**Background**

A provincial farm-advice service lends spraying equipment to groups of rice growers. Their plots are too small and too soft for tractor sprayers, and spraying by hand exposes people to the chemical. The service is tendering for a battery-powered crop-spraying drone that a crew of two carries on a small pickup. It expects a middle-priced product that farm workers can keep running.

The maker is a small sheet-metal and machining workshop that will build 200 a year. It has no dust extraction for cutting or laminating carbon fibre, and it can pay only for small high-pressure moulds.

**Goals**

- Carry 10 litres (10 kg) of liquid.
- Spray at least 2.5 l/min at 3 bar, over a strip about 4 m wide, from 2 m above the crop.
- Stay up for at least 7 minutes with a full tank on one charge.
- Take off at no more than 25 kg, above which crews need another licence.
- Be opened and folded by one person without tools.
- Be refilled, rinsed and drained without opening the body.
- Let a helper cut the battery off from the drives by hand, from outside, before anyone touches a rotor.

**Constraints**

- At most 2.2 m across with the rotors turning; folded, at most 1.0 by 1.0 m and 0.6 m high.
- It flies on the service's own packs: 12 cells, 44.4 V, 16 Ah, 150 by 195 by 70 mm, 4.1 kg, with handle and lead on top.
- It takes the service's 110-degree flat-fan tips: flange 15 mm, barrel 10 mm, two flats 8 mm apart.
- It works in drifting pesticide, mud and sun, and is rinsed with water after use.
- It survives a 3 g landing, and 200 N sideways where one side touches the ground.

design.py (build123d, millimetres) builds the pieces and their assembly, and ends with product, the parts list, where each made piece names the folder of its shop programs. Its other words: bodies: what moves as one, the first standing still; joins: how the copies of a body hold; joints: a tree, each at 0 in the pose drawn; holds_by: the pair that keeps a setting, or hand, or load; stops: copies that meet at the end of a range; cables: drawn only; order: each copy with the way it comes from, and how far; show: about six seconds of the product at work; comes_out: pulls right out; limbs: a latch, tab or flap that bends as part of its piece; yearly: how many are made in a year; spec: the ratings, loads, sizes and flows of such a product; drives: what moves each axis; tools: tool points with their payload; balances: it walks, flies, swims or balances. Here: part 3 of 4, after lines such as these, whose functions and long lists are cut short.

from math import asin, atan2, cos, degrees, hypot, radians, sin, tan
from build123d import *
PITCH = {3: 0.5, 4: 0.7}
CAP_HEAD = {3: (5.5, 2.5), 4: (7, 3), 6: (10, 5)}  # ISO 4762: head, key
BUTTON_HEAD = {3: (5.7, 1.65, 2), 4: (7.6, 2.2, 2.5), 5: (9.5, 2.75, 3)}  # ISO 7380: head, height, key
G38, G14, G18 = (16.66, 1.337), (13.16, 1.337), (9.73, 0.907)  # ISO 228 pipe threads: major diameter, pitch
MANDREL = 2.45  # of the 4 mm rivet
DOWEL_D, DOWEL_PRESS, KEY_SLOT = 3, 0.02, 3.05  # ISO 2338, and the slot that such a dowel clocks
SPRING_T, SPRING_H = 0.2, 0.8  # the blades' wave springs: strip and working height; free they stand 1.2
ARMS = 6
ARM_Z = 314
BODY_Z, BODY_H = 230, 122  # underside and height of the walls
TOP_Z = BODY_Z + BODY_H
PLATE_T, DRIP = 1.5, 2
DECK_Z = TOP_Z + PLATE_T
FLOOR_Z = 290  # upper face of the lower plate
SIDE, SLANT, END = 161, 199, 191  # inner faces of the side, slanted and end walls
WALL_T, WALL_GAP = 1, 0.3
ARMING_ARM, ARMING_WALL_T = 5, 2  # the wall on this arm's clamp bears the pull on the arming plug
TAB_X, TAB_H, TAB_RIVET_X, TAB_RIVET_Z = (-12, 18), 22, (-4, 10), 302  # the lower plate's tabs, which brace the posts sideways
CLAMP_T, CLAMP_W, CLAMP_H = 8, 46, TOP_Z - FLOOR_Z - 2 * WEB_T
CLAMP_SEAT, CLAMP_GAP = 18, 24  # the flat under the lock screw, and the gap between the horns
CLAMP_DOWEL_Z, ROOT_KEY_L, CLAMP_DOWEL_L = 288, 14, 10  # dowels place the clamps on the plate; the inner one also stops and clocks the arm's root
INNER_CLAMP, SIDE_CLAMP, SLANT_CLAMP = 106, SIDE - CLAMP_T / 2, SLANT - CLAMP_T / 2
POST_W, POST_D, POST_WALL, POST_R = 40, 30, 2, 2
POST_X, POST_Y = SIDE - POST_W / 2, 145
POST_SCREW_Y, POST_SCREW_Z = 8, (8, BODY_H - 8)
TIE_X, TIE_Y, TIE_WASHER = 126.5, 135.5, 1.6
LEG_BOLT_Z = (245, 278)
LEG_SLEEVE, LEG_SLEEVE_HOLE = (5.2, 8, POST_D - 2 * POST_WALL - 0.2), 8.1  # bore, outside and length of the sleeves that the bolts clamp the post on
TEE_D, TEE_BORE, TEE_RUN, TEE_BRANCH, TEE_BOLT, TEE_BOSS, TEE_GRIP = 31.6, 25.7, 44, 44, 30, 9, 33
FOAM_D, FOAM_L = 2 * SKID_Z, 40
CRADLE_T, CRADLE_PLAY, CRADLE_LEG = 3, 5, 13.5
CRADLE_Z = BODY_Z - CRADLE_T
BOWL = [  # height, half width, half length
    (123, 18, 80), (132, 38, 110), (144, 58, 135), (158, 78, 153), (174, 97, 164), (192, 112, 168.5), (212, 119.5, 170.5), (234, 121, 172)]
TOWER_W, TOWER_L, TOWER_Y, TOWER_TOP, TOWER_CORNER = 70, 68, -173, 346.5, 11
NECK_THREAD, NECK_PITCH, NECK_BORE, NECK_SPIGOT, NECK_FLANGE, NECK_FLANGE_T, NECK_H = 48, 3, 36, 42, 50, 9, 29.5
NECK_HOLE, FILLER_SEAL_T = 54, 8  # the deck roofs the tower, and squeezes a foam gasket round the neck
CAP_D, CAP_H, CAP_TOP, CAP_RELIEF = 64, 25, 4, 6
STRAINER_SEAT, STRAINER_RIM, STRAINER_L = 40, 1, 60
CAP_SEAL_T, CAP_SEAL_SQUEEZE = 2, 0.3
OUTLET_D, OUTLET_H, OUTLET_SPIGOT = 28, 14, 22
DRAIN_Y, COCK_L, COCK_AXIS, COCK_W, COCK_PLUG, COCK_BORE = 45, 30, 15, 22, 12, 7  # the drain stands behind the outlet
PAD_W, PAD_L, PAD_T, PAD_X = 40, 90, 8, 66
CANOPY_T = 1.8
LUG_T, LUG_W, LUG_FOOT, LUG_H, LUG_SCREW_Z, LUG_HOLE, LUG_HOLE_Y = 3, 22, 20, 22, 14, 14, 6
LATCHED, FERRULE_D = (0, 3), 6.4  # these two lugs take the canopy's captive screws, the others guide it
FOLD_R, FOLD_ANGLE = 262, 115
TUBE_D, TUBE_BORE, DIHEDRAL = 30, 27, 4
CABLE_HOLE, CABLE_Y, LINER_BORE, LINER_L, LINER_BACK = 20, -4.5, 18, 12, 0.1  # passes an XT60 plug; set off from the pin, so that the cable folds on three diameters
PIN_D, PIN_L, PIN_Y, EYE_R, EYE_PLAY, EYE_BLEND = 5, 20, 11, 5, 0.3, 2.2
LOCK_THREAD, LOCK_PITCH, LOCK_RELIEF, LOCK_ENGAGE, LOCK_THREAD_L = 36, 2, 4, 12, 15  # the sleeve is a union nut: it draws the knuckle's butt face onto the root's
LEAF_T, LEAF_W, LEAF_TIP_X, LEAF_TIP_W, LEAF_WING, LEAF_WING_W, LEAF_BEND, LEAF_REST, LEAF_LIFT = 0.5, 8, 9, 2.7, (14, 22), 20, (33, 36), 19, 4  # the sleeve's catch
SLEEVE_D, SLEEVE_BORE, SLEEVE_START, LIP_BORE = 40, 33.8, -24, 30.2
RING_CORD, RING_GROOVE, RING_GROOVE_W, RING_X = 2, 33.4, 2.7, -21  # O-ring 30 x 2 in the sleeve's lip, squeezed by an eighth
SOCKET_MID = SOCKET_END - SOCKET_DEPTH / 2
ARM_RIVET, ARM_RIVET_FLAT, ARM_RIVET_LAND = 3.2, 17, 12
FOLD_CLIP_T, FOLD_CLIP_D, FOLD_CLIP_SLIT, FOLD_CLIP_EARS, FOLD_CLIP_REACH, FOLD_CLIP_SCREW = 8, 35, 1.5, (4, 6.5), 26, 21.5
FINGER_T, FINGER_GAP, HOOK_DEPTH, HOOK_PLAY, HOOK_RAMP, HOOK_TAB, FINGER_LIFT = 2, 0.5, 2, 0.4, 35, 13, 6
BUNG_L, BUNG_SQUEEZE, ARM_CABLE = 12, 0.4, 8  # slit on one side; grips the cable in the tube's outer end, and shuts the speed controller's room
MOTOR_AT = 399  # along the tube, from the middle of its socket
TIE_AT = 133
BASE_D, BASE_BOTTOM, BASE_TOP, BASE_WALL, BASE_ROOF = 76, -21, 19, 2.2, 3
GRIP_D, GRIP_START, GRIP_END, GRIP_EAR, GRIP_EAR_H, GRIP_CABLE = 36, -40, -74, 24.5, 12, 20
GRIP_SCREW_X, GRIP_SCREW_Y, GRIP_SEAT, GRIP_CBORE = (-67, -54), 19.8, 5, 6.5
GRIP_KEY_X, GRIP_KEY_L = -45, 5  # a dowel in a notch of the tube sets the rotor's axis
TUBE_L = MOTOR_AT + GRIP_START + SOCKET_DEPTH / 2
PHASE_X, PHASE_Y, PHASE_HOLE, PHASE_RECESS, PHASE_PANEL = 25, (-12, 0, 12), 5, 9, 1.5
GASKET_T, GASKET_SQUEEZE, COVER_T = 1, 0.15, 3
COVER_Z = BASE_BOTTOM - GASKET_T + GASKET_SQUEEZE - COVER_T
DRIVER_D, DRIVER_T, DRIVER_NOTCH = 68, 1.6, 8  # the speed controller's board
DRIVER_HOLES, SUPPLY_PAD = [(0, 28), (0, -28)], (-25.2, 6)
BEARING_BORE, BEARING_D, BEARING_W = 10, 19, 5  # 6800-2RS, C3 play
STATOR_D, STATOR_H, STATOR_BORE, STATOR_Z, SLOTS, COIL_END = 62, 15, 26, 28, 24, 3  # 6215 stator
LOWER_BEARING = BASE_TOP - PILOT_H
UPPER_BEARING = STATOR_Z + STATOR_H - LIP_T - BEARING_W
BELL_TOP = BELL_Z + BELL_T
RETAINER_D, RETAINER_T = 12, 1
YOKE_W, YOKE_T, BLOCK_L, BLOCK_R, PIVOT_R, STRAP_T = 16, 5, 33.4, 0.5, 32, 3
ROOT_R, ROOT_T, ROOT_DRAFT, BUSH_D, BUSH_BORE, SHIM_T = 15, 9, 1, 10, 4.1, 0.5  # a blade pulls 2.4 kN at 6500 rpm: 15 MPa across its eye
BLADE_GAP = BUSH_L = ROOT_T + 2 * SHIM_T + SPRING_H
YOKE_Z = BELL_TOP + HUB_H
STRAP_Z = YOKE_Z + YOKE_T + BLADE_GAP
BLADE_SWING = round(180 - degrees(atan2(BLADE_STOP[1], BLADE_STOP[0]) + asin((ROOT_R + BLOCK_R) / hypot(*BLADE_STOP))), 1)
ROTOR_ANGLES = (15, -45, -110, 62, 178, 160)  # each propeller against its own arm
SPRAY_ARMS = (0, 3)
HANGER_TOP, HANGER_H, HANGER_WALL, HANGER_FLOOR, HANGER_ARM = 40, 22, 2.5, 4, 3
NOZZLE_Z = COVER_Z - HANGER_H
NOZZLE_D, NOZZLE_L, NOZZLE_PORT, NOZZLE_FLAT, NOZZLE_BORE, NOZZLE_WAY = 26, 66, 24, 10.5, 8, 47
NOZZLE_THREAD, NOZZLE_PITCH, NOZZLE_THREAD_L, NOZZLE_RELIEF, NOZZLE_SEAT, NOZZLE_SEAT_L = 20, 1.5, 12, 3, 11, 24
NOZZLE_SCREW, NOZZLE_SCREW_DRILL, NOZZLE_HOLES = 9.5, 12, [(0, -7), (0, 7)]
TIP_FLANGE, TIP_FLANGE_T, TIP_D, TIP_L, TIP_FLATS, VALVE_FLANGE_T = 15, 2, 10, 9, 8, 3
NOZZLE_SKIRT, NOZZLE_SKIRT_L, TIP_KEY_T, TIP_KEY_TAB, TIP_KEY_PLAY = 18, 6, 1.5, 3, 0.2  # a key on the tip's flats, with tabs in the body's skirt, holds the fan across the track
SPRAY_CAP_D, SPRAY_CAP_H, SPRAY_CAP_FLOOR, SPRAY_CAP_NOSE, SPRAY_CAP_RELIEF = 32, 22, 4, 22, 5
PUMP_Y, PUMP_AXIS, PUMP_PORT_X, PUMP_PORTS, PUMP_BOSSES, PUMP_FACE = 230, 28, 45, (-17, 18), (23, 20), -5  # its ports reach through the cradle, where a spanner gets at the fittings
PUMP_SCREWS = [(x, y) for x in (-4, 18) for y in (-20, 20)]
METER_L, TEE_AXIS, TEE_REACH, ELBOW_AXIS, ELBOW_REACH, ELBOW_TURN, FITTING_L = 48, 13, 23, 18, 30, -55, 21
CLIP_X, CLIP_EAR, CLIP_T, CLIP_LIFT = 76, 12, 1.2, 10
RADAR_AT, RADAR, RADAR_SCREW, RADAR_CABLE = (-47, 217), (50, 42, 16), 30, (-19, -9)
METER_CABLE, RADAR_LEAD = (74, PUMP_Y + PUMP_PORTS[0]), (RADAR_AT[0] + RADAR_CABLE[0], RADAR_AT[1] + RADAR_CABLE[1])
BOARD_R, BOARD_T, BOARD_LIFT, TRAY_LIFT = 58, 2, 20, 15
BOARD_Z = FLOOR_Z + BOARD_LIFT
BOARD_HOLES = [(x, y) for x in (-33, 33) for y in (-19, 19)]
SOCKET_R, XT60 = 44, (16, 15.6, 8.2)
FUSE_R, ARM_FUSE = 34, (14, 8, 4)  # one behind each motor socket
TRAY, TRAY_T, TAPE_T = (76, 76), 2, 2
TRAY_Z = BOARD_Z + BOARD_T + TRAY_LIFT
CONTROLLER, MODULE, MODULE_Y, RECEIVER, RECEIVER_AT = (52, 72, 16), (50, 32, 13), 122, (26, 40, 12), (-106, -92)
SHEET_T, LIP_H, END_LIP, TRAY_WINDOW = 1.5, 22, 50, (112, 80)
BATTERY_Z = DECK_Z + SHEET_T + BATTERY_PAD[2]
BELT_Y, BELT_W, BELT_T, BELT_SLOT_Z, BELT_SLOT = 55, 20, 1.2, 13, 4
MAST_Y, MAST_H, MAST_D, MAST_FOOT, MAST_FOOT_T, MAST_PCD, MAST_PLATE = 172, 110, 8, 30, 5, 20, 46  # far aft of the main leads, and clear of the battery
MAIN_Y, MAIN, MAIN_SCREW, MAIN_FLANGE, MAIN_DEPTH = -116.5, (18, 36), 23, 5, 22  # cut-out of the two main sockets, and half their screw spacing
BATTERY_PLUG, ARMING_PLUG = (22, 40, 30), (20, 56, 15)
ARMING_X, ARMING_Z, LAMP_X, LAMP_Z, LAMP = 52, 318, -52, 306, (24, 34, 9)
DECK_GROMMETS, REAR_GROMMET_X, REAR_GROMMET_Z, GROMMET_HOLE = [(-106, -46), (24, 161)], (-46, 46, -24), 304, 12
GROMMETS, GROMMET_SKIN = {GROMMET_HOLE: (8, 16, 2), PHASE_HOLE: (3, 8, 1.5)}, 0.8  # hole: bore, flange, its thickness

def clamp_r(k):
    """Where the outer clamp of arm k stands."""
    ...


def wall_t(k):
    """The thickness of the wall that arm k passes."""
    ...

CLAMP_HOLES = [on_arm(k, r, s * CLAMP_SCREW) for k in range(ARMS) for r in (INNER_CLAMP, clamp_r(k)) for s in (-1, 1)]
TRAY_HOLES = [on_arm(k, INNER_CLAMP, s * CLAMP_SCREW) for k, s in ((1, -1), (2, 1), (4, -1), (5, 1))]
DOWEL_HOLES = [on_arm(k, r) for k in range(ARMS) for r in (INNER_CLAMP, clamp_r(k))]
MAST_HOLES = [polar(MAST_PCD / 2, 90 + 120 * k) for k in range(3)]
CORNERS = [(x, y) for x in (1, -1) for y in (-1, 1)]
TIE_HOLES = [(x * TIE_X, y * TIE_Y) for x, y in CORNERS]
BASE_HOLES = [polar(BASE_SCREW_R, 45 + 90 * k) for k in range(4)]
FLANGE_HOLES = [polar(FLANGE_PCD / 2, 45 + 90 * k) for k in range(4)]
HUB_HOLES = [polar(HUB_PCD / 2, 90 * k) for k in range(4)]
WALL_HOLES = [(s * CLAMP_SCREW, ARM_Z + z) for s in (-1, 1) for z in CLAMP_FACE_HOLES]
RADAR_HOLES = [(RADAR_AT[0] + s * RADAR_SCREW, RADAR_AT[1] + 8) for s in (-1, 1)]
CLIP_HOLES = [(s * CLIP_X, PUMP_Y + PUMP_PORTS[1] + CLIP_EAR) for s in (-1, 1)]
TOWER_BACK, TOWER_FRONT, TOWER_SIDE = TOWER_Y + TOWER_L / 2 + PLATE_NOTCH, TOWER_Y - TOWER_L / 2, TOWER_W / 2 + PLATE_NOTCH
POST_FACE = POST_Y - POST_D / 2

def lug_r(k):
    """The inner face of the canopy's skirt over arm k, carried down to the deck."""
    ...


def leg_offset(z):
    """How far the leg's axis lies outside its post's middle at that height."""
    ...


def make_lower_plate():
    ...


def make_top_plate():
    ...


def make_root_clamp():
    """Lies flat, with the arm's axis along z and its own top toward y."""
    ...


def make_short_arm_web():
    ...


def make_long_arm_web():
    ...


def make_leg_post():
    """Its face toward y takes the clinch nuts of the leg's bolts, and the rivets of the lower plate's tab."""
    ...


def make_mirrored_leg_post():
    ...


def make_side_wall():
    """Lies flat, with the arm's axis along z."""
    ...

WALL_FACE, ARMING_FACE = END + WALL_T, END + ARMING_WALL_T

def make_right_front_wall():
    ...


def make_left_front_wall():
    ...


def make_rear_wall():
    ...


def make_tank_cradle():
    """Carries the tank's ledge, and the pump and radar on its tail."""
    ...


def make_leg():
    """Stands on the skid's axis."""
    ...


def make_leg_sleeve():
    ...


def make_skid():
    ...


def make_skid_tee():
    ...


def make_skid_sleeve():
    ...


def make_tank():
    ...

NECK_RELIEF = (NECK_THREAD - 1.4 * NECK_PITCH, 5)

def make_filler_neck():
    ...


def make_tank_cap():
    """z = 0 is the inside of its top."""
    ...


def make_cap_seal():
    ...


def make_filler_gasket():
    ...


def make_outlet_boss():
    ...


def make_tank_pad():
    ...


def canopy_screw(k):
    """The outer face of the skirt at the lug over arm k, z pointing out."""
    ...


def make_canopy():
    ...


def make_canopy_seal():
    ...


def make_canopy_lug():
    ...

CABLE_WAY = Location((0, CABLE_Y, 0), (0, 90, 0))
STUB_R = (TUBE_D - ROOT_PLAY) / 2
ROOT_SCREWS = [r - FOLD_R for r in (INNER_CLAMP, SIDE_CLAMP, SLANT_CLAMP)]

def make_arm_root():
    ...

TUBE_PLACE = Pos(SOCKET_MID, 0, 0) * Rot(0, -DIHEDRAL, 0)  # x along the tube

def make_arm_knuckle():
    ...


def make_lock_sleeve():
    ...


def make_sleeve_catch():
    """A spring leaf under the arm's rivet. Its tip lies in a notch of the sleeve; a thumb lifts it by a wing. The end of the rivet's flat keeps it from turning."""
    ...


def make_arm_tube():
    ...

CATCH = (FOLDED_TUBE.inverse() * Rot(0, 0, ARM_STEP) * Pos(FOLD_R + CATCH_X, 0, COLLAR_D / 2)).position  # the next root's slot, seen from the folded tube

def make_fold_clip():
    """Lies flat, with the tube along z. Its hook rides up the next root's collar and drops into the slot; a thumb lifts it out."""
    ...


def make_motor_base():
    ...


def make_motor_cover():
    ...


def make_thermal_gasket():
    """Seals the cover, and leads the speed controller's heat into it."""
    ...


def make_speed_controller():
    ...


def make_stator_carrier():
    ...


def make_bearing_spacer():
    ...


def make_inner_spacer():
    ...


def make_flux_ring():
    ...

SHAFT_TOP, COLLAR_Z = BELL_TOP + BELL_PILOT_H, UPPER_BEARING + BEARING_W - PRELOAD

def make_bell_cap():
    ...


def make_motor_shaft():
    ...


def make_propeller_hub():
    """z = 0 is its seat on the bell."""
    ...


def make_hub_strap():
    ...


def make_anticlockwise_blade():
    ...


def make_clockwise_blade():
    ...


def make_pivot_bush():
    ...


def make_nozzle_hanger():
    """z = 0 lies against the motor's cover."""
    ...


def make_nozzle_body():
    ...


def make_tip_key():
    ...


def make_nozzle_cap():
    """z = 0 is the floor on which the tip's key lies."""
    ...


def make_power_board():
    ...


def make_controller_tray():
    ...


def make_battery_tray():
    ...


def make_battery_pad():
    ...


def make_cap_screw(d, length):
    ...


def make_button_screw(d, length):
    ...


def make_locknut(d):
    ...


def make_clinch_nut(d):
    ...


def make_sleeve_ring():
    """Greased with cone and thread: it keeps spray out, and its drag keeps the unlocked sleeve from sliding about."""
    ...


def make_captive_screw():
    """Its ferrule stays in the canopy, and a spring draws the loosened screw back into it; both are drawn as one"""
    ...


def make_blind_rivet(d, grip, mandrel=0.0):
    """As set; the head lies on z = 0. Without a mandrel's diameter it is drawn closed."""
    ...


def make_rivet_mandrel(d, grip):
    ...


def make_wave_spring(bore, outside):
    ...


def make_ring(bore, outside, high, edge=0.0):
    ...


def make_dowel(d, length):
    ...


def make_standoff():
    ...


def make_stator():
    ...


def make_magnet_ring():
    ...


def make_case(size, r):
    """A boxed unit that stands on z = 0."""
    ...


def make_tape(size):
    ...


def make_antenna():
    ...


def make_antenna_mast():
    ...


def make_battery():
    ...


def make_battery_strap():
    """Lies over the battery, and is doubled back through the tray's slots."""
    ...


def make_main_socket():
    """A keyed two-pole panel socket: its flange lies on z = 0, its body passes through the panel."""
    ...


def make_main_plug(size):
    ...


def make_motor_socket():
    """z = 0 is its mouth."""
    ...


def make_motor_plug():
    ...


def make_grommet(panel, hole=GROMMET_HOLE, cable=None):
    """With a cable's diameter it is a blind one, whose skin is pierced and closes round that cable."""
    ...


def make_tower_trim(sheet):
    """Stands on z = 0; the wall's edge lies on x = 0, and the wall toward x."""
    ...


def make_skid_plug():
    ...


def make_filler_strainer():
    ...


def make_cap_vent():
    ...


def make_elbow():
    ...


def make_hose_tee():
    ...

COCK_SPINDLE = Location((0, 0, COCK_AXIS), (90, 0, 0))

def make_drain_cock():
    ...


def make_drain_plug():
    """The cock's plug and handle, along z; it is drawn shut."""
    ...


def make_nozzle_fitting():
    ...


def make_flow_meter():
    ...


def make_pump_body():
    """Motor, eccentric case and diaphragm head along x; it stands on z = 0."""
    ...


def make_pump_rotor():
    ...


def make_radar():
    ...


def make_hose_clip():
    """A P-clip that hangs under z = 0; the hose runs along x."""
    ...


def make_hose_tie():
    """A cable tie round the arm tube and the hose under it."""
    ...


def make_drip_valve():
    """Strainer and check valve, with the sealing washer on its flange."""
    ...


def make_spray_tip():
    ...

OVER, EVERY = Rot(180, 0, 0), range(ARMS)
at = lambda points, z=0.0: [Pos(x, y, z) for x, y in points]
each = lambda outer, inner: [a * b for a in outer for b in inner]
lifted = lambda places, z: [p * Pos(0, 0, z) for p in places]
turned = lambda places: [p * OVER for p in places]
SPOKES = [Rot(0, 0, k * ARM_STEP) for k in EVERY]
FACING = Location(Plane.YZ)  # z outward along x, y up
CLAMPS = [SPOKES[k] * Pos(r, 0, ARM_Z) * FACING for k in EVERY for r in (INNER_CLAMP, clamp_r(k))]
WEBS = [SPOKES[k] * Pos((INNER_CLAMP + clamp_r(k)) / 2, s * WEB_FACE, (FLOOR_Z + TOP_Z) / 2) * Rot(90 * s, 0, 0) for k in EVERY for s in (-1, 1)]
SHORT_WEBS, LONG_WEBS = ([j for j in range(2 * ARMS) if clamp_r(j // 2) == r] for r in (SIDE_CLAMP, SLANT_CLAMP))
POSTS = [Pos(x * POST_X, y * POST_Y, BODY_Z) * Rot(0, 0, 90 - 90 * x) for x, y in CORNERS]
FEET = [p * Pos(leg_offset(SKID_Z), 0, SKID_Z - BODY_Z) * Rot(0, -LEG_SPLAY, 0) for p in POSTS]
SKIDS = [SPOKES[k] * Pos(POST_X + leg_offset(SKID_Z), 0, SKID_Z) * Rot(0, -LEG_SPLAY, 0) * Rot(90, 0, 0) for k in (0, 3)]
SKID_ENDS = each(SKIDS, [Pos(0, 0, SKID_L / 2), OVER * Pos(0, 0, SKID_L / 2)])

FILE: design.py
LEG_BOLTS = [Pos(x * (POST_X + leg_offset(z)), y * POST_Y, z) * Rot(-90 * y, 0, 0) for x, y in CORNERS for z in LEG_BOLT_Z]
TEE_BOLTS = each(FEET, [Pos(0, 0, z) * Rot(0, 90, 0) for z in (0, TEE_BOLT)])
SIDE_WALLS = [SPOKES[k] * Pos(SIDE, 0, ARM_Z) * FACING for k in (0, 3)]
WALL_SCREWS = each([CLAMPS[2 * k + 1] * Pos(0, 0, CLAMP_T / 2 + wall_t(k)) for k in EVERY], at([(x, z - ARM_Z) for x, z in WALL_HOLES]))
POST_SCREWS = each(POSTS, [Pos(POST_W / 2 + WALL_T, s * POST_SCREW_Y, z) * FACING for s in (-1, 1) for z in POST_SCREW_Z])
POST_NUTS = turned(lifted(POST_SCREWS, -WALL_T - POST_WALL))
POST_RIVETS = [Pos(x * (POST_X + dx), y * (POST_FACE - PLATE_T), TAB_RIVET_Z) * Rot(90 * y, 0, 0) for x, y in CORNERS for dx in TAB_RIVET_X]
TIE_TOPS, TIE_ENDS = at(TIE_HOLES, DECK_Z), turned(at(TIE_HOLES, CRADLE_Z))
FLOOR_SCREWS = turned(at(CLAMP_HOLES + BOARD_HOLES, FLOOR_Z - PLATE_T))
DECK_SCREWS = at([p for p in CLAMP_HOLES if p not in TRAY_HOLES], DECK_Z)
TRAY_SCREWS = at(TRAY_HOLES, DECK_Z + SHEET_T)
ROOT_LOCKS = [p * Pos(0, CLAMP_SEAT, 0) * Rot(-90, 0, 0) for p in CLAMPS]
LUGS = [SPOKES[k] * Pos(lug_r(k), 0, DECK_Z) for k in EVERY]
LUG_SCREWS = turned(each(LUGS, at([(-LUG_HOLE, -LUG_HOLE_Y), (-LUG_HOLE, LUG_HOLE_Y)], -PLATE_T)))
CANOPY_SCREWS = [canopy_screw(k) for k in LATCHED]
TRIMS = [Pos(s * TOWER_SIDE, -END - t / 2, FLOOR_Z) * Rot(0, 0, 90 - 90 * s) for s, t in ((1, ARMING_WALL_T), (-1, WALL_T))]

FOLDS = each(SPOKES, [Pos(FOLD_R, 0, ARM_Z)])
TUBES = each(FOLDS, [TUBE_PLACE])
SIDE_ARMS = [k for k in EVERY if clamp_r(k) == SIDE_CLAMP]  # their third root hole lies outside the wall, and takes the sleeve's stop
FOLD_CLIPS = each(TUBES, [Pos(CATCH.X - FOLD_CLIP_T / 2, 0, 0) * FACING])
FOLD_CLIP_SCREWS = each(FOLD_CLIPS, [Pos(-FOLD_CLIP_SCREW, FOLD_CLIP_SLIT / 2 + FOLD_CLIP_EARS[0], FOLD_CLIP_T / 2) * Rot(-90, 0, 0)])
MOTORS = each(TUBES, [Pos(MOTOR_AT, 0, 0)])
ROTORS = [m * Rot(0, 0, a) for m, a in zip(MOTORS, ROTOR_ANGLES)]
PIVOTS = each(ROTORS, [Rot(0, 0, a) * Pos(PIVOT_R, 0, YOKE_Z + YOKE_T) for a in (0, 180)])
BLADES = lifted(PIVOTS, SHIM_T + ROOT_T / 2)
BEARINGS = each(MOTORS, [Pos(0, 0, LOWER_BEARING), Pos(0, 0, UPPER_BEARING)])
DRY_ARMS = [k for k in EVERY if k not in SPRAY_ARMS]
NOZZLES = [MOTORS[k] * Pos(0, 0, NOZZLE_Z) for k in SPRAY_ARMS]
INLETS = each(NOZZLES, [Pos(-NOZZLE_FLAT, 0, -NOZZLE_PORT) * Rot(0, -90, 0)])
TIPS = lifted(NOZZLES, -NOZZLE_L - VALVE_FLANGE_T - TIP_FLANGE_T)
TIES = [TUBES[k] * Pos(TIE_AT, 0, 0) for k in SPRAY_ARMS]

FILLER = Pos(0, TOWER_Y, TOWER_TOP)
CAP = FILLER * Pos(0, 0, NECK_H + CAP_SEAL_T - CAP_SEAL_SQUEEZE)
OUTLET, DRAIN = Pos(0, 0, BOWL[0][0]), Pos(0, DRAIN_Y, BOWL[0][0])
COCK = DRAIN * Pos(0, 0, -OUTLET_H) * OVER
PUMP = Pos(0, PUMP_Y, BODY_Z)
METER, HOSE_TEE = (PUMP * Pos(PUMP_PORT_X, y, PUMP_FACE) * OVER for y in PUMP_PORTS)
ELBOWS = [OUTLET * Pos(0, 0, -OUTLET_H) * OVER, METER * Pos(0, 0, METER_L) * Rot(0, 0, -ELBOW_TURN)]
CLIP_Z = CRADLE_Z - CLIP_LIFT
CLIPS = [Pos(x, y - CLIP_EAR, CLIP_Z) for x, y in CLIP_HOLES]
MOTOR_SOCKETS = each(SPOKES, [Pos(SOCKET_R + XT60[0], 0, BOARD_Z + BOARD_T + XT60[2] / 2) * FACING])
MAIN_SOCKETS = [Pos(0, MAIN_Y, DECK_Z) * Rot(0, 0, 90), Pos(ARMING_X, -ARMING_FACE, ARMING_Z) * Rot(90, 0, 0)]
MAIN_SCREWS = turned([s * Pos(0, y, -t) for s, t in zip(MAIN_SOCKETS, (PLATE_T, ARMING_WALL_T)) for y in (-MAIN_SCREW, MAIN_SCREW)])
REAR_GROMMETS = [Pos(x, WALL_FACE, REAR_GROMMET_Z) * Rot(-90, 0, 0) for x in REAR_GROMMET_X]
MAST = Pos(0, MAST_Y, DECK_Z)
CONTROLLER_Z, ANTENNA_Z = TRAY_Z + TRAY_T + TAPE_T, DECK_Z + MAST_H + TAPE_T

if __name__ == "__main__":
    m3x6, m3x8, m3x10, m3x12 = (make_button_screw(3, length) for length in (6, 8, 10, 12))
    m4x8, m4x12, m4x20, m4x25, m4x40 = (make_button_screw(4, length) for length in (8, 12, 20, 25, 40))
    m4_nut = make_locknut(4)
    copies = lambda piece, places: [place * piece for place in places]
    assembly = Compound(children=[
        Pos(0, 0, FLOOR_Z - PLATE_T) * make_lower_plate(),  # Lower plate-1
        Pos(0, 0, TOP_Z) * make_top_plate(),  # Top plate-1
        *copies(make_root_clamp(), CLAMPS),  # Root clamp
        *copies(make_dowel(DOWEL_D, ROOT_KEY_L), at(DOWEL_HOLES[::2], CLAMP_DOWEL_Z)),  # Root key
        *copies(make_dowel(DOWEL_D, CLAMP_DOWEL_L), at(DOWEL_HOLES[1::2], CLAMP_DOWEL_Z)),  # Clamp dowel
        *copies(make_short_arm_web(), [WEBS[j] for j in SHORT_WEBS]),  # Short arm web
        *copies(make_long_arm_web(), [WEBS[j] for j in LONG_WEBS]),  # Long arm web
        *copies(make_leg_post(), POSTS[::3]),  # Leg post
        *copies(make_mirrored_leg_post(), POSTS[1:3]),  # Mirrored leg post
        *copies(make_clinch_nut(3), POST_NUTS),  # Post nut
        *copies(make_blind_rivet(4, PLATE_T + POST_WALL, MANDREL), POST_RIVETS),  # Post rivet
        *copies(make_rivet_mandrel(4, PLATE_T + POST_WALL), POST_RIVETS),  # Post rivet mandrel
        *copies(make_side_wall(), SIDE_WALLS),  # Side wall
        Location() * make_right_front_wall(),  # Right front wall-1
        Location() * make_left_front_wall(),  # Left front wall-1
        Location() * make_rear_wall(),  # Rear wall-1
        TRIMS[0] * make_tower_trim(ARMING_WALL_T),  # Wide tower trim-1
        TRIMS[1] * make_tower_trim(WALL_T),  # Tower trim-1
        Pos(0, 0, CRADLE_Z) * make_tank_cradle(),  # Tank cradle-1
        *copies(m3x8, FLOOR_SCREWS),  # Floor screw
        *copies(m3x8, DECK_SCREWS),  # Deck screw
        *copies(m3x10, TRAY_SCREWS),  # Tray screw
        *copies(m3x8, WALL_SCREWS),  # Wall screw
        *copies(m3x6, POST_SCREWS),  # Post screw
        *copies(make_ring(6.4, 12, TIE_WASHER), TIE_TOPS + TIE_ENDS),  # Tie washer
        *copies(make_cap_screw(6, 140), lifted(TIE_TOPS, TIE_WASHER)),  # Tie bolt
        *copies(make_locknut(6), lifted(TIE_ENDS, TIE_WASHER)),  # Tie nut
        *copies(make_leg(), FEET),  # Leg
        *copies(make_leg_sleeve(), lifted(LEG_BOLTS, -LEG_SLEEVE[2] / 2)),  # Leg sleeve
        *copies(make_button_screw(5, 35), lifted(LEG_BOLTS, POST_D / 2)),  # Leg bolt
        *copies(make_clinch_nut(5), turned(lifted(LEG_BOLTS, -POST_D / 2))),  # Leg nut
        *copies(make_skid(), SKIDS),  # Skid
        *copies(make_skid_tee(), FEET),  # Skid tee
        *copies(m4x40, lifted(TEE_BOLTS, TEE_GRIP / 2)),  # Tee bolt
        *copies(m4_nut, turned(lifted(TEE_BOLTS, -TEE_GRIP / 2))),  # Tee nut
        *copies(make_skid_sleeve(), lifted(SKID_ENDS, -FOAM_L)),  # Skid sleeve
        *copies(make_skid_plug(), SKID_ENDS),  # Skid plug
        Location() * make_tank(),  # Tank-1
        FILLER * make_filler_neck(),  # Filler neck-1
        FILLER * Pos(0, 0, TOP_Z - TOWER_TOP - FILLER_SEAL_T) * make_filler_gasket(),  # Filler gasket-1
        FILLER * Pos(0, 0, NECK_H - STRAINER_RIM) * make_filler_strainer(),  # Filler strainer-1
        CAP * make_tank_cap(),  # Tank cap-1
        CAP * make_cap_seal(),  # Cap seal-1
        CAP * make_cap_vent(),  # Cap vent-1
        *copies(make_outlet_boss(), [OUTLET, DRAIN]),  # Outlet boss
        COCK * make_drain_cock(),  # Drain cock-1
        COCK * COCK_SPINDLE * make_drain_plug(),  # Drain plug-1
        *copies(make_tank_pad(), at([(-PAD_X, 0), (PAD_X, 0)], FLOOR_Z - PLATE_T - PAD_T)),  # Tank pad
        Location() * make_canopy(),  # Canopy-1
        Pos(0, 0, DECK_Z) * make_canopy_seal(),  # Canopy seal-1
        *copies(make_canopy_lug(), LUGS),  # Canopy lug
        *copies(m3x6, LUG_SCREWS),  # Lug screw
        *copies(make_clinch_nut(4), turned(lifted(CANOPY_SCREWS, -CANOPY_T - LUG_T))),  # Lug nut
        *copies(make_captive_screw(), CANOPY_SCREWS),  # Canopy screw
        *copies(make_arm_root(), FOLDS),  # Arm root
        *copies(m3x6, ROOT_LOCKS),  # Root screw
        *copies(make_arm_knuckle(), FOLDS),  # Arm knuckle
        *copies(make_dowel(PIN_D, PIN_L), each(FOLDS, [Pos(0, PIN_Y, -PIN_L / 2)])),  # Fold pin
        *copies(make_ring(LINER_BORE, CABLE_HOLE + 0.04, LINER_L), each(FOLDS, lifted([CABLE_WAY, CABLE_WAY * OVER], LINER_BACK))),  # Cable liner
        *copies(make_sleeve_ring(), each(FOLDS, [Pos(RING_X, 0, 0) * FACING])),  # Sleeve O-ring
        *copies(make_lock_sleeve(), FOLDS),  # Lock sleeve
        *copies(make_cap_screw(3, 4), [FOLDS[k] * Pos(ROOT_SCREWS[2], 0, STUB_R) for k in SIDE_ARMS]),  # Sleeve stop screw
        *copies(make_arm_tube(), TUBES),  # Arm tube
        *copies(make_sleeve_catch(), FOLDS),  # Sleeve catch
        *copies(make_blind_rivet(ARM_RIVET, ARM_RIVET_FLAT + LEAF_T - TUBE_BORE / 2 + 0.2), each(FOLDS, [Pos(SOCKET_MID, 0, ARM_RIVET_FLAT + LEAF_T)])),  # Arm rivet
        *copies(make_fold_clip(), FOLD_CLIPS),  # Fold clip
        *copies(m3x12, FOLD_CLIP_SCREWS),  # Fold clip screw
        *copies(make_ring(ARM_CABLE, TUBE_BORE + BUNG_SQUEEZE, BUNG_L, 1), each(MOTORS, [Pos(GRIP_START - BUNG_L, 0, 0) * FACING])),  # Cable bung
        *copies(make_motor_base(), MOTORS),  # Motor base
        *copies(make_dowel(DOWEL_D, GRIP_KEY_L), each(MOTORS, [Pos(GRIP_KEY_X, 0, (TUBE_BORE + BUNG_SQUEEZE) / 2)])),  # Motor key
        *copies(make_cap_screw(3, 12), each(MOTORS, at([(x, GRIP_SCREW_Y) for x in GRIP_SCREW_X], GRIP_SEAT))),  # Grip screw
        *copies(make_grommet(PHASE_PANEL, PHASE_HOLE), each(MOTORS, at([(PHASE_X, y) for y in PHASE_Y], BASE_TOP - BASE_ROOF + PHASE_PANEL))),  # Phase grommet
        *copies(make_motor_cover(), lifted(MOTORS, COVER_Z)),  # Motor cover
        *copies(make_thermal_gasket(), lifted(MOTORS, COVER_Z + COVER_T)),  # Thermal gasket
        *copies(make_speed_controller(), lifted(MOTORS, BASE_BOTTOM)),  # Speed controller board
        *copies(m3x6, each(MOTORS, at(DRIVER_HOLES, BASE_BOTTOM + DRIVER_T))),  # Board screw
        *copies(m3x10, turned(each([MOTORS[k] for k in DRY_ARMS], at(BASE_HOLES, COVER_Z)))),  # Cover screw
        *copies(make_stator_carrier(), MOTORS),  # Stator carrier
        *copies(m3x8, turned(each(MOTORS, at(FLANGE_HOLES, BASE_TOP - BASE_ROOF)))),  # Carrier screw
        *copies(make_stator(), MOTORS),  # Motor stator
        *copies(make_ring(13.3, BEARING_D, BEARING_W, 0.3), BEARINGS),  # Bearing outer ring
        *copies(make_ring(BEARING_BORE, 12.9, BEARING_W), each(MOTORS, [Pos(0, 0, LOWER_BEARING), Pos(0, 0, COLLAR_Z - BEARING_W)])),  # Bearing inner ring
        *copies(make_bearing_spacer(), lifted(MOTORS, LOWER_BEARING + BEARING_W)),  # Bearing spacer
        *copies(make_inner_spacer(), lifted(ROTORS, LOWER_BEARING + BEARING_W)),  # Inner spacer
        *copies(make_magnet_ring(), ROTORS),  # Motor magnet ring
        *copies(make_flux_ring(), ROTORS),  # Flux ring
        *copies(make_bell_cap(), ROTORS),  # Bell cap
        *copies(make_motor_shaft(), ROTORS),  # Motor shaft

        *copies(make_ring(4.3, RETAINER_D, RETAINER_T), lifted(ROTORS, LOWER_BEARING - RETAINER_T)),  # Retainer washer
        *copies(m4x8, turned(lifted(ROTORS, LOWER_BEARING - RETAINER_T))),  # Retainer screw
        *copies(make_propeller_hub(), lifted(ROTORS, BELL_TOP)),  # Propeller hub
        *copies(make_hub_strap(), lifted(ROTORS, STRAP_Z)),  # Hub strap
        *copies(make_cap_screw(3, 16), each(ROTORS, at(HUB_HOLES[1::2], YOKE_Z))),  # Hub screw
        *copies(make_cap_screw(3, 35), each(ROTORS, at(HUB_HOLES[::2], STRAP_Z + STRAP_T))),  # Strap screw
        *copies(make_anticlockwise_blade(), [b for j, b in enumerate(BLADES) if j // 2 % 2 == 0]),  # Anticlockwise propeller blade
        *copies(make_clockwise_blade(), [b for j, b in enumerate(BLADES) if j // 2 % 2 == 1]),  # Clockwise propeller blade
        *copies(make_pivot_bush(), PIVOTS),  # Pivot bush
        *copies(make_ring(BUSH_D + 0.2, YOKE_W, SHIM_T), each(PIVOTS, [Pos(0, 0, z) for z in (0, SHIM_T + ROOT_T)])),  # Friction washer
        *copies(make_wave_spring(BUSH_D + 0.2, YOKE_W), lifted(PIVOTS, BLADE_GAP - SPRING_H)),  # Blade wave spring
        *copies(m4x25, lifted(PIVOTS, BLADE_GAP + STRAP_T)),  # Pivot bolt
        *copies(m4_nut, turned(lifted(PIVOTS, -YOKE_T))),  # Pivot nut
        *copies(make_nozzle_hanger(), lifted(NOZZLES, HANGER_H)),  # Nozzle hanger
        *copies(m3x12, turned(each(NOZZLES, at(BASE_HOLES, HANGER_H - HANGER_ARM)))),  # Hanger screw
        *copies(make_nozzle_body(), NOZZLES),  # Nozzle body
        *copies(make_cap_screw(4, 12), each(NOZZLES, at(NOZZLE_HOLES, HANGER_FLOOR))),  # Nozzle screw
        *copies(make_nozzle_fitting(), INLETS),  # Nozzle fitting
        *copies(make_drip_valve(), lifted(TIPS, TIP_FLANGE_T)),  # Drip valve
        *copies(make_spray_tip(), TIPS),  # Spray tip
        *copies(make_tip_key(), lifted(TIPS, -TIP_KEY_T)),  # Tip key
        *copies(make_nozzle_cap(), lifted(TIPS, -TIP_KEY_T)),  # Nozzle cap
        *copies(make_hose_tie(), TIES),  # Hose tie
        PUMP * make_pump_body(),  # Pump body-1
        PUMP * Pos(0, 0, PUMP_AXIS) * make_pump_rotor(),  # Pump rotor-1
        *copies(m4x12, turned(each([PUMP], at(PUMP_SCREWS, -CRADLE_T)))),  # Pump screw
        METER * make_flow_meter(),  # Flow meter-1
        HOSE_TEE * make_hose_tee(),  # Hose tee-1
        *copies(make_elbow(), ELBOWS),  # Hose elbow
        *copies(make_clinch_nut(4), at(RADAR_HOLES + CLIP_HOLES, BODY_Z)),  # Clinch nut
        Pos(*METER_CABLE, BODY_Z) * make_grommet(CRADLE_T),  # Cradle grommet-1
        *copies(make_hose_clip(), CLIPS),  # Hose clip
        *copies(make_ring(4.3, 8, CLIP_LIFT), at(CLIP_HOLES, CLIP_Z)),  # Clip spacer
        *copies(m4x20, turned(at(CLIP_HOLES, CLIP_Z - 2 * CLIP_T))),  # Clip screw
        Pos(*RADAR_AT, CRADLE_Z) * OVER * make_radar(),  # Height radar-1
        *copies(m4x8, turned(at(RADAR_HOLES, CRADLE_Z - 3))),  # Radar screw
        *copies(make_ring(3, 6, BOARD_LIFT), at(BOARD_HOLES, FLOOR_Z)),  # Board spacer
        Pos(0, 0, BOARD_Z) * make_power_board(),  # Power board-1
        *copies(make_motor_socket(), MOTOR_SOCKETS),  # Motor socket
        *copies(make_case(ARM_FUSE, 1), each(SPOKES, [Pos(FUSE_R, 0, BOARD_Z + BOARD_T)])),  # Arm fuse
        *copies(make_motor_plug(), MOTOR_SOCKETS),  # Motor plug
        *copies(make_standoff(), at(BOARD_HOLES, BOARD_Z + BOARD_T)),  # Tray standoff
        Pos(0, 0, TRAY_Z) * make_controller_tray(),  # Controller tray-1
        *copies(m3x6, at(BOARD_HOLES, TRAY_Z + TRAY_T)),  # Standoff screw
        Pos(0, 0, CONTROLLER_Z - TAPE_T) * make_tape(CONTROLLER),  # Controller tape-1
        Pos(0, 0, CONTROLLER_Z) * make_case(CONTROLLER, 4),  # Flight controller-1
        Pos(0, MODULE_Y, FLOOR_Z) * make_case(MODULE, 3),  # Power module-1
        Pos(*RECEIVER_AT, DECK_Z) * make_case(RECEIVER, 3),  # Radio receiver-1
        Pos(LAMP_X, -WALL_FACE, LAMP_Z) * Rot(90, 0, 0) * make_case(LAMP, 9),  # Status lamp-1
        *copies(make_main_socket(), MAIN_SOCKETS),  # Main socket
        *copies(m3x6, MAIN_SCREWS),  # Socket screw
        MAIN_SOCKETS[0] * Pos(0, 0, MAIN_FLANGE) * make_main_plug(BATTERY_PLUG),  # Battery plug-1
        MAIN_SOCKETS[1] * Pos(0, 0, MAIN_FLANGE) * make_main_plug(ARMING_PLUG),  # Arming plug-1
        *copies(make_grommet(PLATE_T, cable=3), at(DECK_GROMMETS, DECK_Z)),  # Deck grommet
        *copies(make_grommet(WALL_T, cable=3), REAR_GROMMETS[:2]),  # Wall grommet
        REAR_GROMMETS[2] * make_grommet(WALL_T, cable=4),  # Pump grommet-1
        Pos(0, 0, DECK_Z) * make_battery_tray(),  # Battery tray-1
        *copies(make_battery_pad(), at([(0, -BELT_Y - 10), (0, BELT_Y + 10)], DECK_Z + SHEET_T)),  # Battery pad
        Pos(0, 0, BATTERY_Z) * make_battery(),  # Battery-1
        *copies(make_battery_strap(), at([(0, -BELT_Y), (0, BELT_Y)], DECK_Z)),  # Battery strap
        MAST * make_antenna_mast(),  # Antenna mast-1
        *copies(m3x6, turned(each([MAST], at(MAST_HOLES, -PLATE_T)))),  # Mast screw
        Pos(0, MAST_Y, ANTENNA_Z - TAPE_T) * make_ring(0, MAST_PLATE - 2, TAPE_T),  # Antenna tape-1
        Pos(0, MAST_Y, ANTENNA_Z) * make_antenna(),  # Satellite antenna-1
    ])

# ================================================================ product
xyz = lambda v: [round(c, 3) + 0.0 for c in v]
point = lambda place, *p: xyz((place * Pos(*p)).position if p else place.position)
way = lambda place, *d: xyz((place * Pos(*d)).position - place.position)
UP, DOWN, AHEAD, ASTERN, RIGHT, LEFT = (0, 0, 1), (0, 0, -1), (0, -1, 0), (0, 1, 0), (1, 0, 0), (-1, 0, 0)
named = lambda name, *numbers: [f"{name}-{n}" for n in numbers]
share = lambda name, k, count=1: named(name, *range(k * count + 1, (k + 1) * count + 1))
one = lambda name, k=0: f"{name}-{k + 1}"
blade = lambda j: one(("Anticlockwise", "Clockwise")[j // 2 % 2] + " propeller blade", j // 4 * 2 + j % 2)
post = lambda j: one(("Leg post", "Mirrored leg post")[j in (1, 2)], j // 2)
web = lambda j: one("Short arm web", SHORT_WEBS.index(j)) if j in SHORT_WEBS else one("Long arm web", LONG_WEBS.index(j))
thread = lambda male, d, pitch, a, b: {"male": male, "d": d, "pitch": pitch, "from": list(a), "to": list(b)}
made = lambda folder, material, finish, **more: {"folder": folder, "material": material, "finish": finish, **more}
bought = lambda what, finish, material, grams, **more: {"bought": what, "finish": finish, "material": material, "grams": grams, **more}
fastener = lambda size: {"bought": size, "finish": "blackened steel", "material": "stainless steel 304"}
screw = lambda name, size: fastener(size + " stainless" + ("" if name in WITH_LOCKNUT else " with nylon patch" if name in ON_PLASTIC else " with thread lock"))

BAR, SHEET, LAMINATE, NYLON = "aluminium 6061-T6", "aluminium 5052-H32", "phenolic laminate", "PA6-GF30"
BLACK, BLACK_PLASTIC, BLACK_RUBBER, TANK_COLOUR = "black anodised", "black plastic", "black rubber", "#a4b0a0 plastic"
WITH_LOCKNUT = ("Tie bolt", "Tee bolt", "Pivot bolt")  # bolts across tubes work in shear, and are tightened only until they seat
ON_PLASTIC = ("Radar screw", "Clip screw", "Pump screw", "Socket screw", "Hanger screw", "Nozzle screw", "Fold clip screw")
MOTOR_NAME = "frameless outrunner motor 6215, 24 slots and 28 poles, 180 rpm/V, 44.4 V 60 A"
PUMP_NAME = "brushless pump motor 44.4 V 60 W with driver and diaphragm head, 5 l/min"
COCK_NAME = "polypropylene plug cock G3/8 with 10 mm spout, bore 7"
RIVET_NAME = "blind rivet 4 x 8, dome, aluminium, grip 3 to 5"
MAIN_RATING = "10 mm contacts, 200 A lasting, 400 A peak"

PIECES = {
    "Lower plate": made("lower_plate", SHEET, BLACK),
    "Top plate": made("top_plate", SHEET, BLACK),
    "Root clamp": made("root_clamp", BAR, BLACK),
    "Short arm web": made("short_arm_web", SHEET, BLACK),
    "Long arm web": made("long_arm_web", SHEET, BLACK),
    "Leg post": made("leg_post", "aluminium 6063-T6", "aluminium"),
    "Mirrored leg post": made("mirrored_leg_post", "aluminium 6063-T6", "aluminium"),
    "Side wall": made("side_wall", SHEET, BLACK),
    "Right front wall": made("right_front_wall", SHEET, BLACK),
    "Left front wall": made("left_front_wall", SHEET, BLACK),
    "Rear wall": made("rear_wall", SHEET, BLACK),
    "Tank cradle": made("tank_cradle", SHEET, BLACK),
    "Leg": made("leg", BAR, BLACK),
    "Leg sleeve": made("leg_sleeve", BAR, "aluminium"),
    "Skid": made("skid", BAR, BLACK),
    "Skid tee": made("skid_tee", NYLON, BLACK_PLASTIC),
    "Tank": made("tank", "HDPE", TANK_COLOUR),
    "Filler neck": made("filler_neck", "HDPE", TANK_COLOUR, threads=[thread(True, NECK_THREAD, NECK_PITCH, (0, 0, NECK_H), (0, 0, NECK_FLANGE_T + NECK_RELIEF[1]))]),
    "Tank cap": made("tank_cap", "PP", BLACK_PLASTIC, threads=[thread(False, NECK_THREAD, NECK_PITCH, (0, 0, CAP_TOP - CAP_H + 1), (0, 0, -CAP_RELIEF))]),
    "Cap seal": made("cap_seal", "rubber EPDM", BLACK_RUBBER),
    "Filler gasket": made("filler_gasket", "foam", BLACK_RUBBER),
    "Outlet boss": made("outlet_boss", "HDPE", BLACK_PLASTIC),
    "Tank pad": made("tank_pad", "foam", BLACK_RUBBER),
    "Canopy": made("canopy", "ASA", "#f8d820 plastic"),
    "Canopy seal": made("canopy_seal", "foam", BLACK_RUBBER),
    "Canopy lug": made("canopy_lug", SHEET, "aluminium"),
    "Arm root": made("arm_root", BAR, BLACK),
    "Arm knuckle": made("arm_knuckle", BAR, BLACK, threads=[thread(True, LOCK_THREAD, LOCK_PITCH, (0, 0, 0), (LOCK_THREAD_L, 0, 0))]),
    "Lock sleeve": made("lock_sleeve", BAR, BLACK, threads=[thread(False, LOCK_THREAD, LOCK_PITCH, (LOCK_ENGAGE, 0, 0), (0, 0, 0))]),
    "Fold clip": made("fold_clip", "acetal (POM)", BLACK_PLASTIC),
    "Motor base": made("motor_base", BAR, BLACK),
    "Motor cover": made("motor_cover", SHEET, BLACK),
    "Thermal gasket": made("thermal_gasket", "silicone", BLACK_RUBBER),
    "Speed controller board": made("speed_controller", "FR4", "green plastic"),
    "Stator carrier": made("stator_carrier", BAR, BLACK),
    "Bearing spacer": made("bearing_spacer", BAR, "aluminium"),
    "Inner spacer": made("inner_spacer", BAR, "aluminium"),
    "Flux ring": made("flux_ring", "mild steel S235", "blackened steel"),
    "Bell cap": made("bell_cap", BAR, BLACK),
    "Motor shaft": made("motor_shaft", "stainless steel 303", "stainless steel"),
    "Propeller hub": made("propeller_hub", BAR, "aluminium"),
    "Hub strap": made("hub_strap", BAR, "aluminium"),
    "Anticlockwise propeller blade": made("anticlockwise_blade", NYLON, BLACK_PLASTIC),
    "Clockwise propeller blade": made("clockwise_blade", NYLON, BLACK_PLASTIC),
    "Pivot bush": made("pivot_bush", "stainless steel 303", "stainless steel"),
    "Nozzle hanger": made("nozzle_hanger", "PA12", BLACK_PLASTIC),
    "Nozzle body": made("nozzle_body", "acetal (POM)", BLACK_PLASTIC, threads=[thread(True, NOZZLE_THREAD, NOZZLE_PITCH, (0, 0, -NOZZLE_L), (0, 0, NOZZLE_THREAD_L - NOZZLE_L))]),
    "Nozzle cap": made("nozzle_cap", "acetal (POM)", "#2f9e5a plastic", threads=[thread(False, NOZZLE_THREAD, NOZZLE_PITCH, (0, 0, SPRAY_CAP_H - SPRAY_CAP_FLOOR), (0, 0, SPRAY_CAP_RELIEF))]),
    "Tip key": made("tip_key", "stainless steel 316", "stainless steel"),
    "Power board": made("power_board", "FR4", "green plastic"),
    "Controller tray": made("controller_tray", LAMINATE, BLACK_PLASTIC),
    "Battery tray": made("battery_tray", SHEET, "aluminium"),
    "Battery pad": made("battery_pad", "foam", BLACK_RUBBER),

    **{name: screw(name, "ISO7380 " + size) for size, names in {
        "M3x6": ["Socket screw", "Board screw", "Post screw", "Lug screw", "Root screw", "Standoff screw", "Mast screw"], "M3x8": ["Floor screw", "Deck screw", "Wall screw", "Carrier screw"], "M3x10": ["Tray screw", "Cover screw"], "M3x12": ["Hanger screw", "Fold clip screw"],
        "M4x8": ["Radar screw", "Retainer screw"], "M4x12": ["Pump screw"], "M4x20": ["Clip screw"], "M4x25": ["Pivot bolt"], "M4x40": ["Tee bolt"], "M5x35": ["Leg bolt"]}.items() for name in names},
    **{name: screw(name, "ISO4762 " + size) for name, size in {"Sleeve stop screw": "M3x4", "Grip screw": "M3x12", "Hub screw": "M3x16", "Strap screw": "M3x35", "Nozzle screw": "M4x12", "Tie bolt": "M6x140"}.items()},
    **{name: fastener(f"ISO10511 {size} stainless") for name, size in {"Tee nut": "M4", "Pivot nut": "M4", "Tie nut": "M6"}.items()},
    **{name: fastener(f"ISO2338 {d}x{length} stainless") for name, d, length in (("Fold pin", PIN_D, PIN_L), ("Root key", DOWEL_D, ROOT_KEY_L), ("Clamp dowel", DOWEL_D, CLAMP_DOWEL_L), ("Motor key", DOWEL_D, GRIP_KEY_L))},
    "Arm rivet": bought("stainless blind rivet 3.2 x 8, dome, closed end, grip 3 to 5", "blackened steel", "stainless steel 304", 0.76, set=True),
    "Sleeve catch": made("sleeve_catch", "stainless spring steel 301", "stainless steel"),
    "Post rivet": bought(RIVET_NAME, "aluminium", "aluminium AlMg3.5", 0.33, set=True),
    "Post rivet mandrel": bought(RIVET_NAME, "zinc steel", "mild steel", 0.37),
    "Blade wave spring": bought("wave spring washer 10 x 16 x 0.2, for 10 mm shaft, 30 N, stainless", "stainless steel", "stainless spring steel 301", 0.19, flexible=True),
    **{name: fastener(size) for name, size in {"Post nut": "CLINCH M3", "Clinch nut": "CLINCH M4", "Lug nut": "CLINCH M4", "Leg nut": "CLINCH M5", "Tie washer": "ISO7089 M6"}.items()},
    "Sleeve O-ring": {"bought": f"ORING {TUBE_D}x{RING_CORD}", "material": "rubber EPDM"},
    "Cable liner": bought("plain bush 18 x 20 x 12, plastic", "dark grey plastic", "acetal (POM)", 1),
    "Cable bung": bought("rubber bung 27 x 12 with an 8 mm hole", BLACK_RUBBER, "rubber EPDM", 7),
    "Clip spacer": bought("round spacer M4 x 10, bore 4.3, outside 8, nylon", BLACK_PLASTIC, "PA6", 0.4),
    "Bearing outer ring": {"bought": "BEARING 6800"},
    "Bearing inner ring": {"bought": "BEARING 6800"},
    "Retainer washer": bought("large washer ISO 7093 M4, 4.3 x 12 x 1", "stainless steel", "stainless steel 304", 0.8),
    "Friction washer": bought("nylon washer 10.2 x 16 x 0.5", "white plastic", "PA6", 0.1),
    "Canopy screw": bought("captive panel screw M4, snap-in, spring-ejected, knurled knob 16 x 9.5", "blackened steel", "stainless steel 304", 9, threads=[thread(True, 4, PITCH[4], (0, 0, -CANOPY_T), (0, 0, -8))]),
    **{name: bought(f"rubber edge trim for {sheet} mm sheet, cut to {TOP_Z - FLOOR_Z}", BLACK_RUBBER, "rubber EPDM", grams) for name, sheet, grams in (("Tower trim", WALL_T, 1.7), ("Wide tower trim", ARMING_WALL_T, 1.9))},
    "Board spacer": bought("aluminium round spacer M3 x 20, threaded, outside 6", "aluminium", BAR, 1.2, threads=[thread(False, 3, PITCH[3], (0, 0, 0), (0, 0, BOARD_LIFT))]),
    "Tray standoff": bought("male-female hexagon standoff M3 x 15 + 6", "brass", "brass C360", 3.3, threads=[thread(True, 3, PITCH[3], (0, 0, 0), (0, 0, -6)), thread(False, 3, PITCH[3], (0, 0, TRAY_LIFT), (0, 0, TRAY_LIFT - 6))]),
    "Arm tube": bought(f"carbon fibre tube {TUBE_D} h9 x {TUBE_BORE}, ground, cut to {TUBE_L:.0f}, drilled and notched in one jig", BLACK_PLASTIC, "carbon fibre", 78),
    "Motor stator": bought(MOTOR_NAME, "copper", "electrical steel M270-35A", 220),
    "Motor magnet ring": bought(MOTOR_NAME, "nickel", "neodymium", 39),
    "Skid sleeve": bought("EVA foam sleeve 25 x 34 x 40", BLACK_RUBBER, "foam", 2),
    "Skid plug": bought("ribbed end plug for 25.4 x 1 tube", "#505452 plastic", "LDPE", 3),
    "Filler strainer": bought("filler strainer basket 36 x 60, 40 mesh", "white plastic", "PP", 8),
    "Cap vent": bought("duckbill vent valve for an 8 mm hole, bore 4, opens at 2 mbar", BLACK_RUBBER, "rubber FKM", 0.9),
    "Pump body": bought(PUMP_NAME, BLACK_PLASTIC, "PP", 300, threads=[
        *[thread(False, 4, PITCH[4], (x, y, 0), (x, y, 11)) for x, y in PUMP_SCREWS], *[thread(False, *size, (PUMP_PORT_X, y, PUMP_FACE), (PUMP_PORT_X, y, PUMP_FACE + 10)) for y, size in zip(PUMP_PORTS, (G38, G14))]]),
    "Pump rotor": bought(PUMP_NAME, "steel", "steel C45", 90),
    "Flow meter": bought("turbine flow meter G3/8, 0.3 to 10 l/min, 5 V", BLACK_PLASTIC, "acetal (POM)", 28, threads=[thread(True, *G38, (0, 0, 0), (0, 0, -8)), thread(False, *G38, (0, 0, METER_L), (0, 0, METER_L - 10))]),
    "Hose elbow": bought("push-in swivel elbow G3/8, 12 mm tube", BLACK_PLASTIC, "acetal (POM)", 18, threads=[thread(True, *G38, (0, 0, 0), (0, 0, -8))]),
    "Hose tee": bought("push-in swivel branch tee G1/4, 8 mm tube", BLACK_PLASTIC, "acetal (POM)", 12, threads=[thread(True, *G14, (0, 0, 0), (0, 0, -7))]),
    "Drain cock": bought(COCK_NAME, BLACK_PLASTIC, "PP", 8, threads=[thread(True, *G38, (0, 0, 0), (0, 0, -8))]),
    "Drain plug": bought(COCK_NAME, BLACK_PLASTIC, "PP", 4),
    "Nozzle fitting": bought("push-in straight fitting G1/8, 8 mm tube", BLACK_PLASTIC, "acetal (POM)", 5, threads=[thread(True, *G18, (0, 0, 0), (0, 0, -6))]),
    "Drip valve": bought("nozzle strainer with check valve and seal, 50 mesh, 0.7 bar", "#c0281e plastic", "PP", 2),
    "Spray tip": bought("flat-fan spray tip 110-04, ISO 10625", "#2f9e5a plastic", "acetal (POM)", 1),
    "Hose clip": bought("nylon P-clip for 8 mm tube", BLACK_PLASTIC, "PA6", 1),
    "Hose tie": bought("cable tie 7.6 x 200", "white plastic", "PA6", 2),
    "Height radar": bought("24 GHz height radar, CAN, 5 V 1.5 W", BLACK_PLASTIC, "ABS", 45),
    "Flight controller": bought("flight controller with gyros and barometer, 5 V 2 W", "#303234 plastic", "ABS", 90),
    "Power module": bought("power module 60 V to 5 V 3 A, with voltage sensing and low-voltage alarm", "#303234 plastic", "ABS", 40),
    "Radio receiver": bought("2.4 GHz receiver with telemetry, 5 V 1 W", BLACK_PLASTIC, "ABS", 15),
    "Satellite antenna": bought("satellite antenna with compass, 5 V 0.5 W", BLACK_PLASTIC, "ABS", 40),
    "Antenna mast": bought(f"satellite antenna mast {MAST_H} mm, with foot and plate", BLACK, BAR, 32, threads=[thread(False, 3, PITCH[3], (x, y, 0), (x, y, MAST_FOOT_T)) for x, y in MAST_HOLES]),
    "Status lamp": bought("status lamp module 5 V 0.5 W", "#b8d030 plastic", "PC", 10),
    "Controller tape": bought("double-sided foam tape 2 mm", BLACK_RUBBER, "foam", 1),
    "Antenna tape": bought("double-sided foam tape 2 mm", BLACK_RUBBER, "foam", 0.5),
    "Motor socket": bought("XT60PW-F board socket, 60 A", "#e8b818 plastic", "PA6", 5),
    "Motor plug": bought("XT60 cable plug, 60 A", "#e8b818 plastic", "PA6", 5),
    "Arm fuse": bought("board fuse 80 A, 75 V DC, for soldering", "white plastic", "FR4", 1),
    "Main socket": bought("two-pole keyed panel socket, " + MAIN_RATING, BLACK_PLASTIC, "PA6", 42, threads=[thread(False, 3, PITCH[3], (0, y, 0), (0, y, MAIN_FLANGE)) for y in (-MAIN_SCREW, MAIN_SCREW)]),
    "Battery plug": bought("two-pole keyed cable plug, " + MAIN_RATING, "#e8b818 plastic", "PA6", 45),
    "Arming plug": bought("anti-spark arming plug with a solid link, " + MAIN_RATING, "#e87818 plastic", "PA6", 45),
    **{name: bought(f"rubber grommet for a {hole} mm hole, {hole} x {GROMMETS[hole][0]}, {panel} mm panel", BLACK_RUBBER, "rubber", grams, flexible=True) for name, hole, panel, grams in (
        ("Cradle grommet", GROMMET_HOLE, CRADLE_T, 1.03), ("Phase grommet", PHASE_HOLE, PHASE_PANEL, 0.19))},
    **{name: bought(f"rubber grommet, blind, for a 12 mm hole, 12 x 8, {panel} mm panel", BLACK_RUBBER, "rubber", 0.95, flexible=True) for name, panel in (("Deck grommet", PLATE_T), ("Wall grommet", WALL_T), ("Pump grommet", WALL_T))},
    "Battery": bought("lithium polymer battery 12S 44.4 V 16 Ah 25C in a hard case with handle, with protection board and thermistor", "#283848 plastic", "lithium polymer", 4100),
    "Battery strap": bought("hook-and-loop strap 20 x 400", BLACK_RUBBER, "fabric", 7),
}


def on_outer_arm(k):
    parts = {"Arm knuckle": 1, "Arm tube": 1, "Arm rivet": 1, "Sleeve catch": 1, "Fold clip": 1, "Fold clip screw": 1, "Motor base": 1, "Motor key": 1, "Grip screw": 2, "Motor cover": 1, "Thermal gasket": 1, "Speed controller board": 1, "Board screw": 2,
             "Stator carrier": 1, "Carrier screw": 4, "Motor stator": 1, "Bearing outer ring": 2, "Bearing spacer": 1, "Phase grommet": 3, "Cable bung": 1}
    nozzle = {"Nozzle hanger": 1, "Hanger screw": 4, "Nozzle body": 1, "Nozzle screw": 2, "Nozzle fitting": 1, "Drip valve": 1, "Spray tip": 1, "Tip key": 1, "Nozzle cap": 1, "Hose tie": 1}
    under, j = (nozzle, SPRAY_ARMS.index(k)) if k in SPRAY_ARMS else ({"Cover screw": 4}, DRY_ARMS.index(k))
    return [one("Cable liner", 2 * k)] + [c for name, count in parts.items() for c in share(name, k, count)] + [c for name, count in under.items() for c in share(name, j, count)]


def on_rotor(k):
    parts = {"Motor shaft": 1, "Bearing inner ring": 2, "Inner spacer": 1, "Motor magnet ring": 1, "Flux ring": 1, "Bell cap": 1, "Retainer washer": 1, "Retainer screw": 1, "Propeller hub": 1, "Hub strap": 1, "Hub screw": 2, "Strap screw": 2,
             "Pivot bush": 2, "Friction washer": 4, "Blade wave spring": 2, "Pivot bolt": 2, "Pivot nut": 2}
    return [c for name, count in parts.items() for c in share(name, k, count)]


SPIN = [1 - 2 * (k % 2) for k in EVERY]  # seen from above, anticlockwise first
ASIDE = 78  # the next arm swung out of the way
# A sleeve is unscrewed, and slid back until it meets its stop screw or the screws of the wall
SLEEVE_STOPS = [(one("Sleeve stop screw", SIDE_ARMS.index(k)), SLANT_CLAMP + CAP_HEAD[3][0] / 2) if k in SIDE_ARMS else (one("Wall screw", 4 * k), SLANT + wall_t(k) + BUTTON_HEAD[3][1]) for k in EVERY]
UNLOCKED = [round(r - FOLD_R - SLEEVE_START, 2) for _, r in SLEEVE_STOPS]
UNSCREWED = -360 * LOCK_ENGAGE / LOCK_PITCH
parked = lambda k, turns=0: {f"rotor {k + 1}": (90 - ROTOR_ANGLES[k]) % 360 + 360 * turns * SPIN[k]}
blades_in = lambda k: {f"blade {2 * k + 1}": 90, f"blade {2 * k + 2}": -90}
unscrewed = lambda k: {f"sleeve {k + 1}.turn": UNSCREWED, f"sleeve {k + 1}.slide": -LOCK_ENGAGE}
unlocked = lambda k: {**unscrewed(k), f"sleeve {k + 1}.slide": UNLOCKED[k]}
unhooked = lambda k, lift=FINGER_LIFT: {f"clip {k + 1}": lift}
released = lambda k, lift=LEAF_LIFT: {f"catch {k + 1}": lift}
for_all = lambda setting, arms=EVERY: {joint: value for k in arms for joint, value in setting(k).items()}


def arm_joints(k):
    n, pair = k + 1, (k, (k + 1) % ARMS)
    return [
        # The sleeve turns and slides on the root, as any union nut does on its collar; for the first six turns the knuckle's thread leads it
        {"name": f"sleeve {n}", "type": "turn-slide", "on": "frame", "moves": f"sleeve {n}", "at": point(FOLDS[k]), "axis": way(FOLDS[k], *RIGHT),
         "range": {"slide": [UNLOCKED[k], 0], "turn": [UNSCREWED, 0]}, "holds_by": [one("Sleeve O-ring", k), one("Arm root", k)],
         "after": released(k)},
        # The sleeve holds the arm open, and its clip holds it folded
        {"name": f"fold {n}", "type": "hinge", "on": "frame", "moves": f"arm {n}", "at": point(FOLDS[k], 0, PIN_Y, 0), "axis": UP, "range": [0, FOLD_ANGLE], "holds_by": [one("Lock sleeve", k), one("Arm knuckle", k)],
         "after": {**for_all(released, pair), **for_all(parked, pair), **for_all(blades_in, pair), **for_all(unlocked, pair), **for_all(unhooked, pair), f"fold {pair[1] + 1}": ASIDE}},
        {"name": f"rotor {n}", "type": "hinge", "on": f"arm {n}", "moves": f"rotor {n}", "at": point(MOTORS[k], 0, 0, STATOR_Z), "axis": way(MOTORS[k], *UP)},
        *[{"name": f"blade {j + 1}", "type": "hinge", "on": f"rotor {n}", "moves": f"blade {j + 1}", "at": point(BLADES[j]), "axis": way(BLADES[j], *UP), "range": [-BLADE_SWING, BLADE_SWING],
           "holds_by": [one("Friction washer", 2 * j + 1), blade(j)]} for j in (2 * k, 2 * k + 1)]]


# ---------------------------------------------------------------- cables and hoses
def run(d, finish, *stations):
    """A cable through stations (body, point) or (body, point, direction); without a direction it heads from the one before to the one after."""
    points = [Vector(*s[1]) for s in stations]
    heading = lambda i: Vector(*stations[i][2]) if len(stations[i]) > 2 else (points[i] - points[i - 1]).normalized() + (points[i + 1] - points[i]).normalized()
    return {"d": d, "finish": finish, "through": [[s[0], xyz(points[i]), xyz(heading(i).normalized())] for i, s in enumerate(stations)]}


def lead(d, finish, *stations):
    """A cable that stays on the frame: stations are points, or (point, direction)."""
    return run(d, finish, *[("frame", *s) if len(s) == 2 else ("frame", s) for s in stations])


BOARD_TOP, RED = BOARD_Z + BOARD_T, "#b02018 rubber"
SNAKE, SNAKE_STEP = 9, 50  # the arm cable lies in waves, which hold the 23 mm that folding draws out
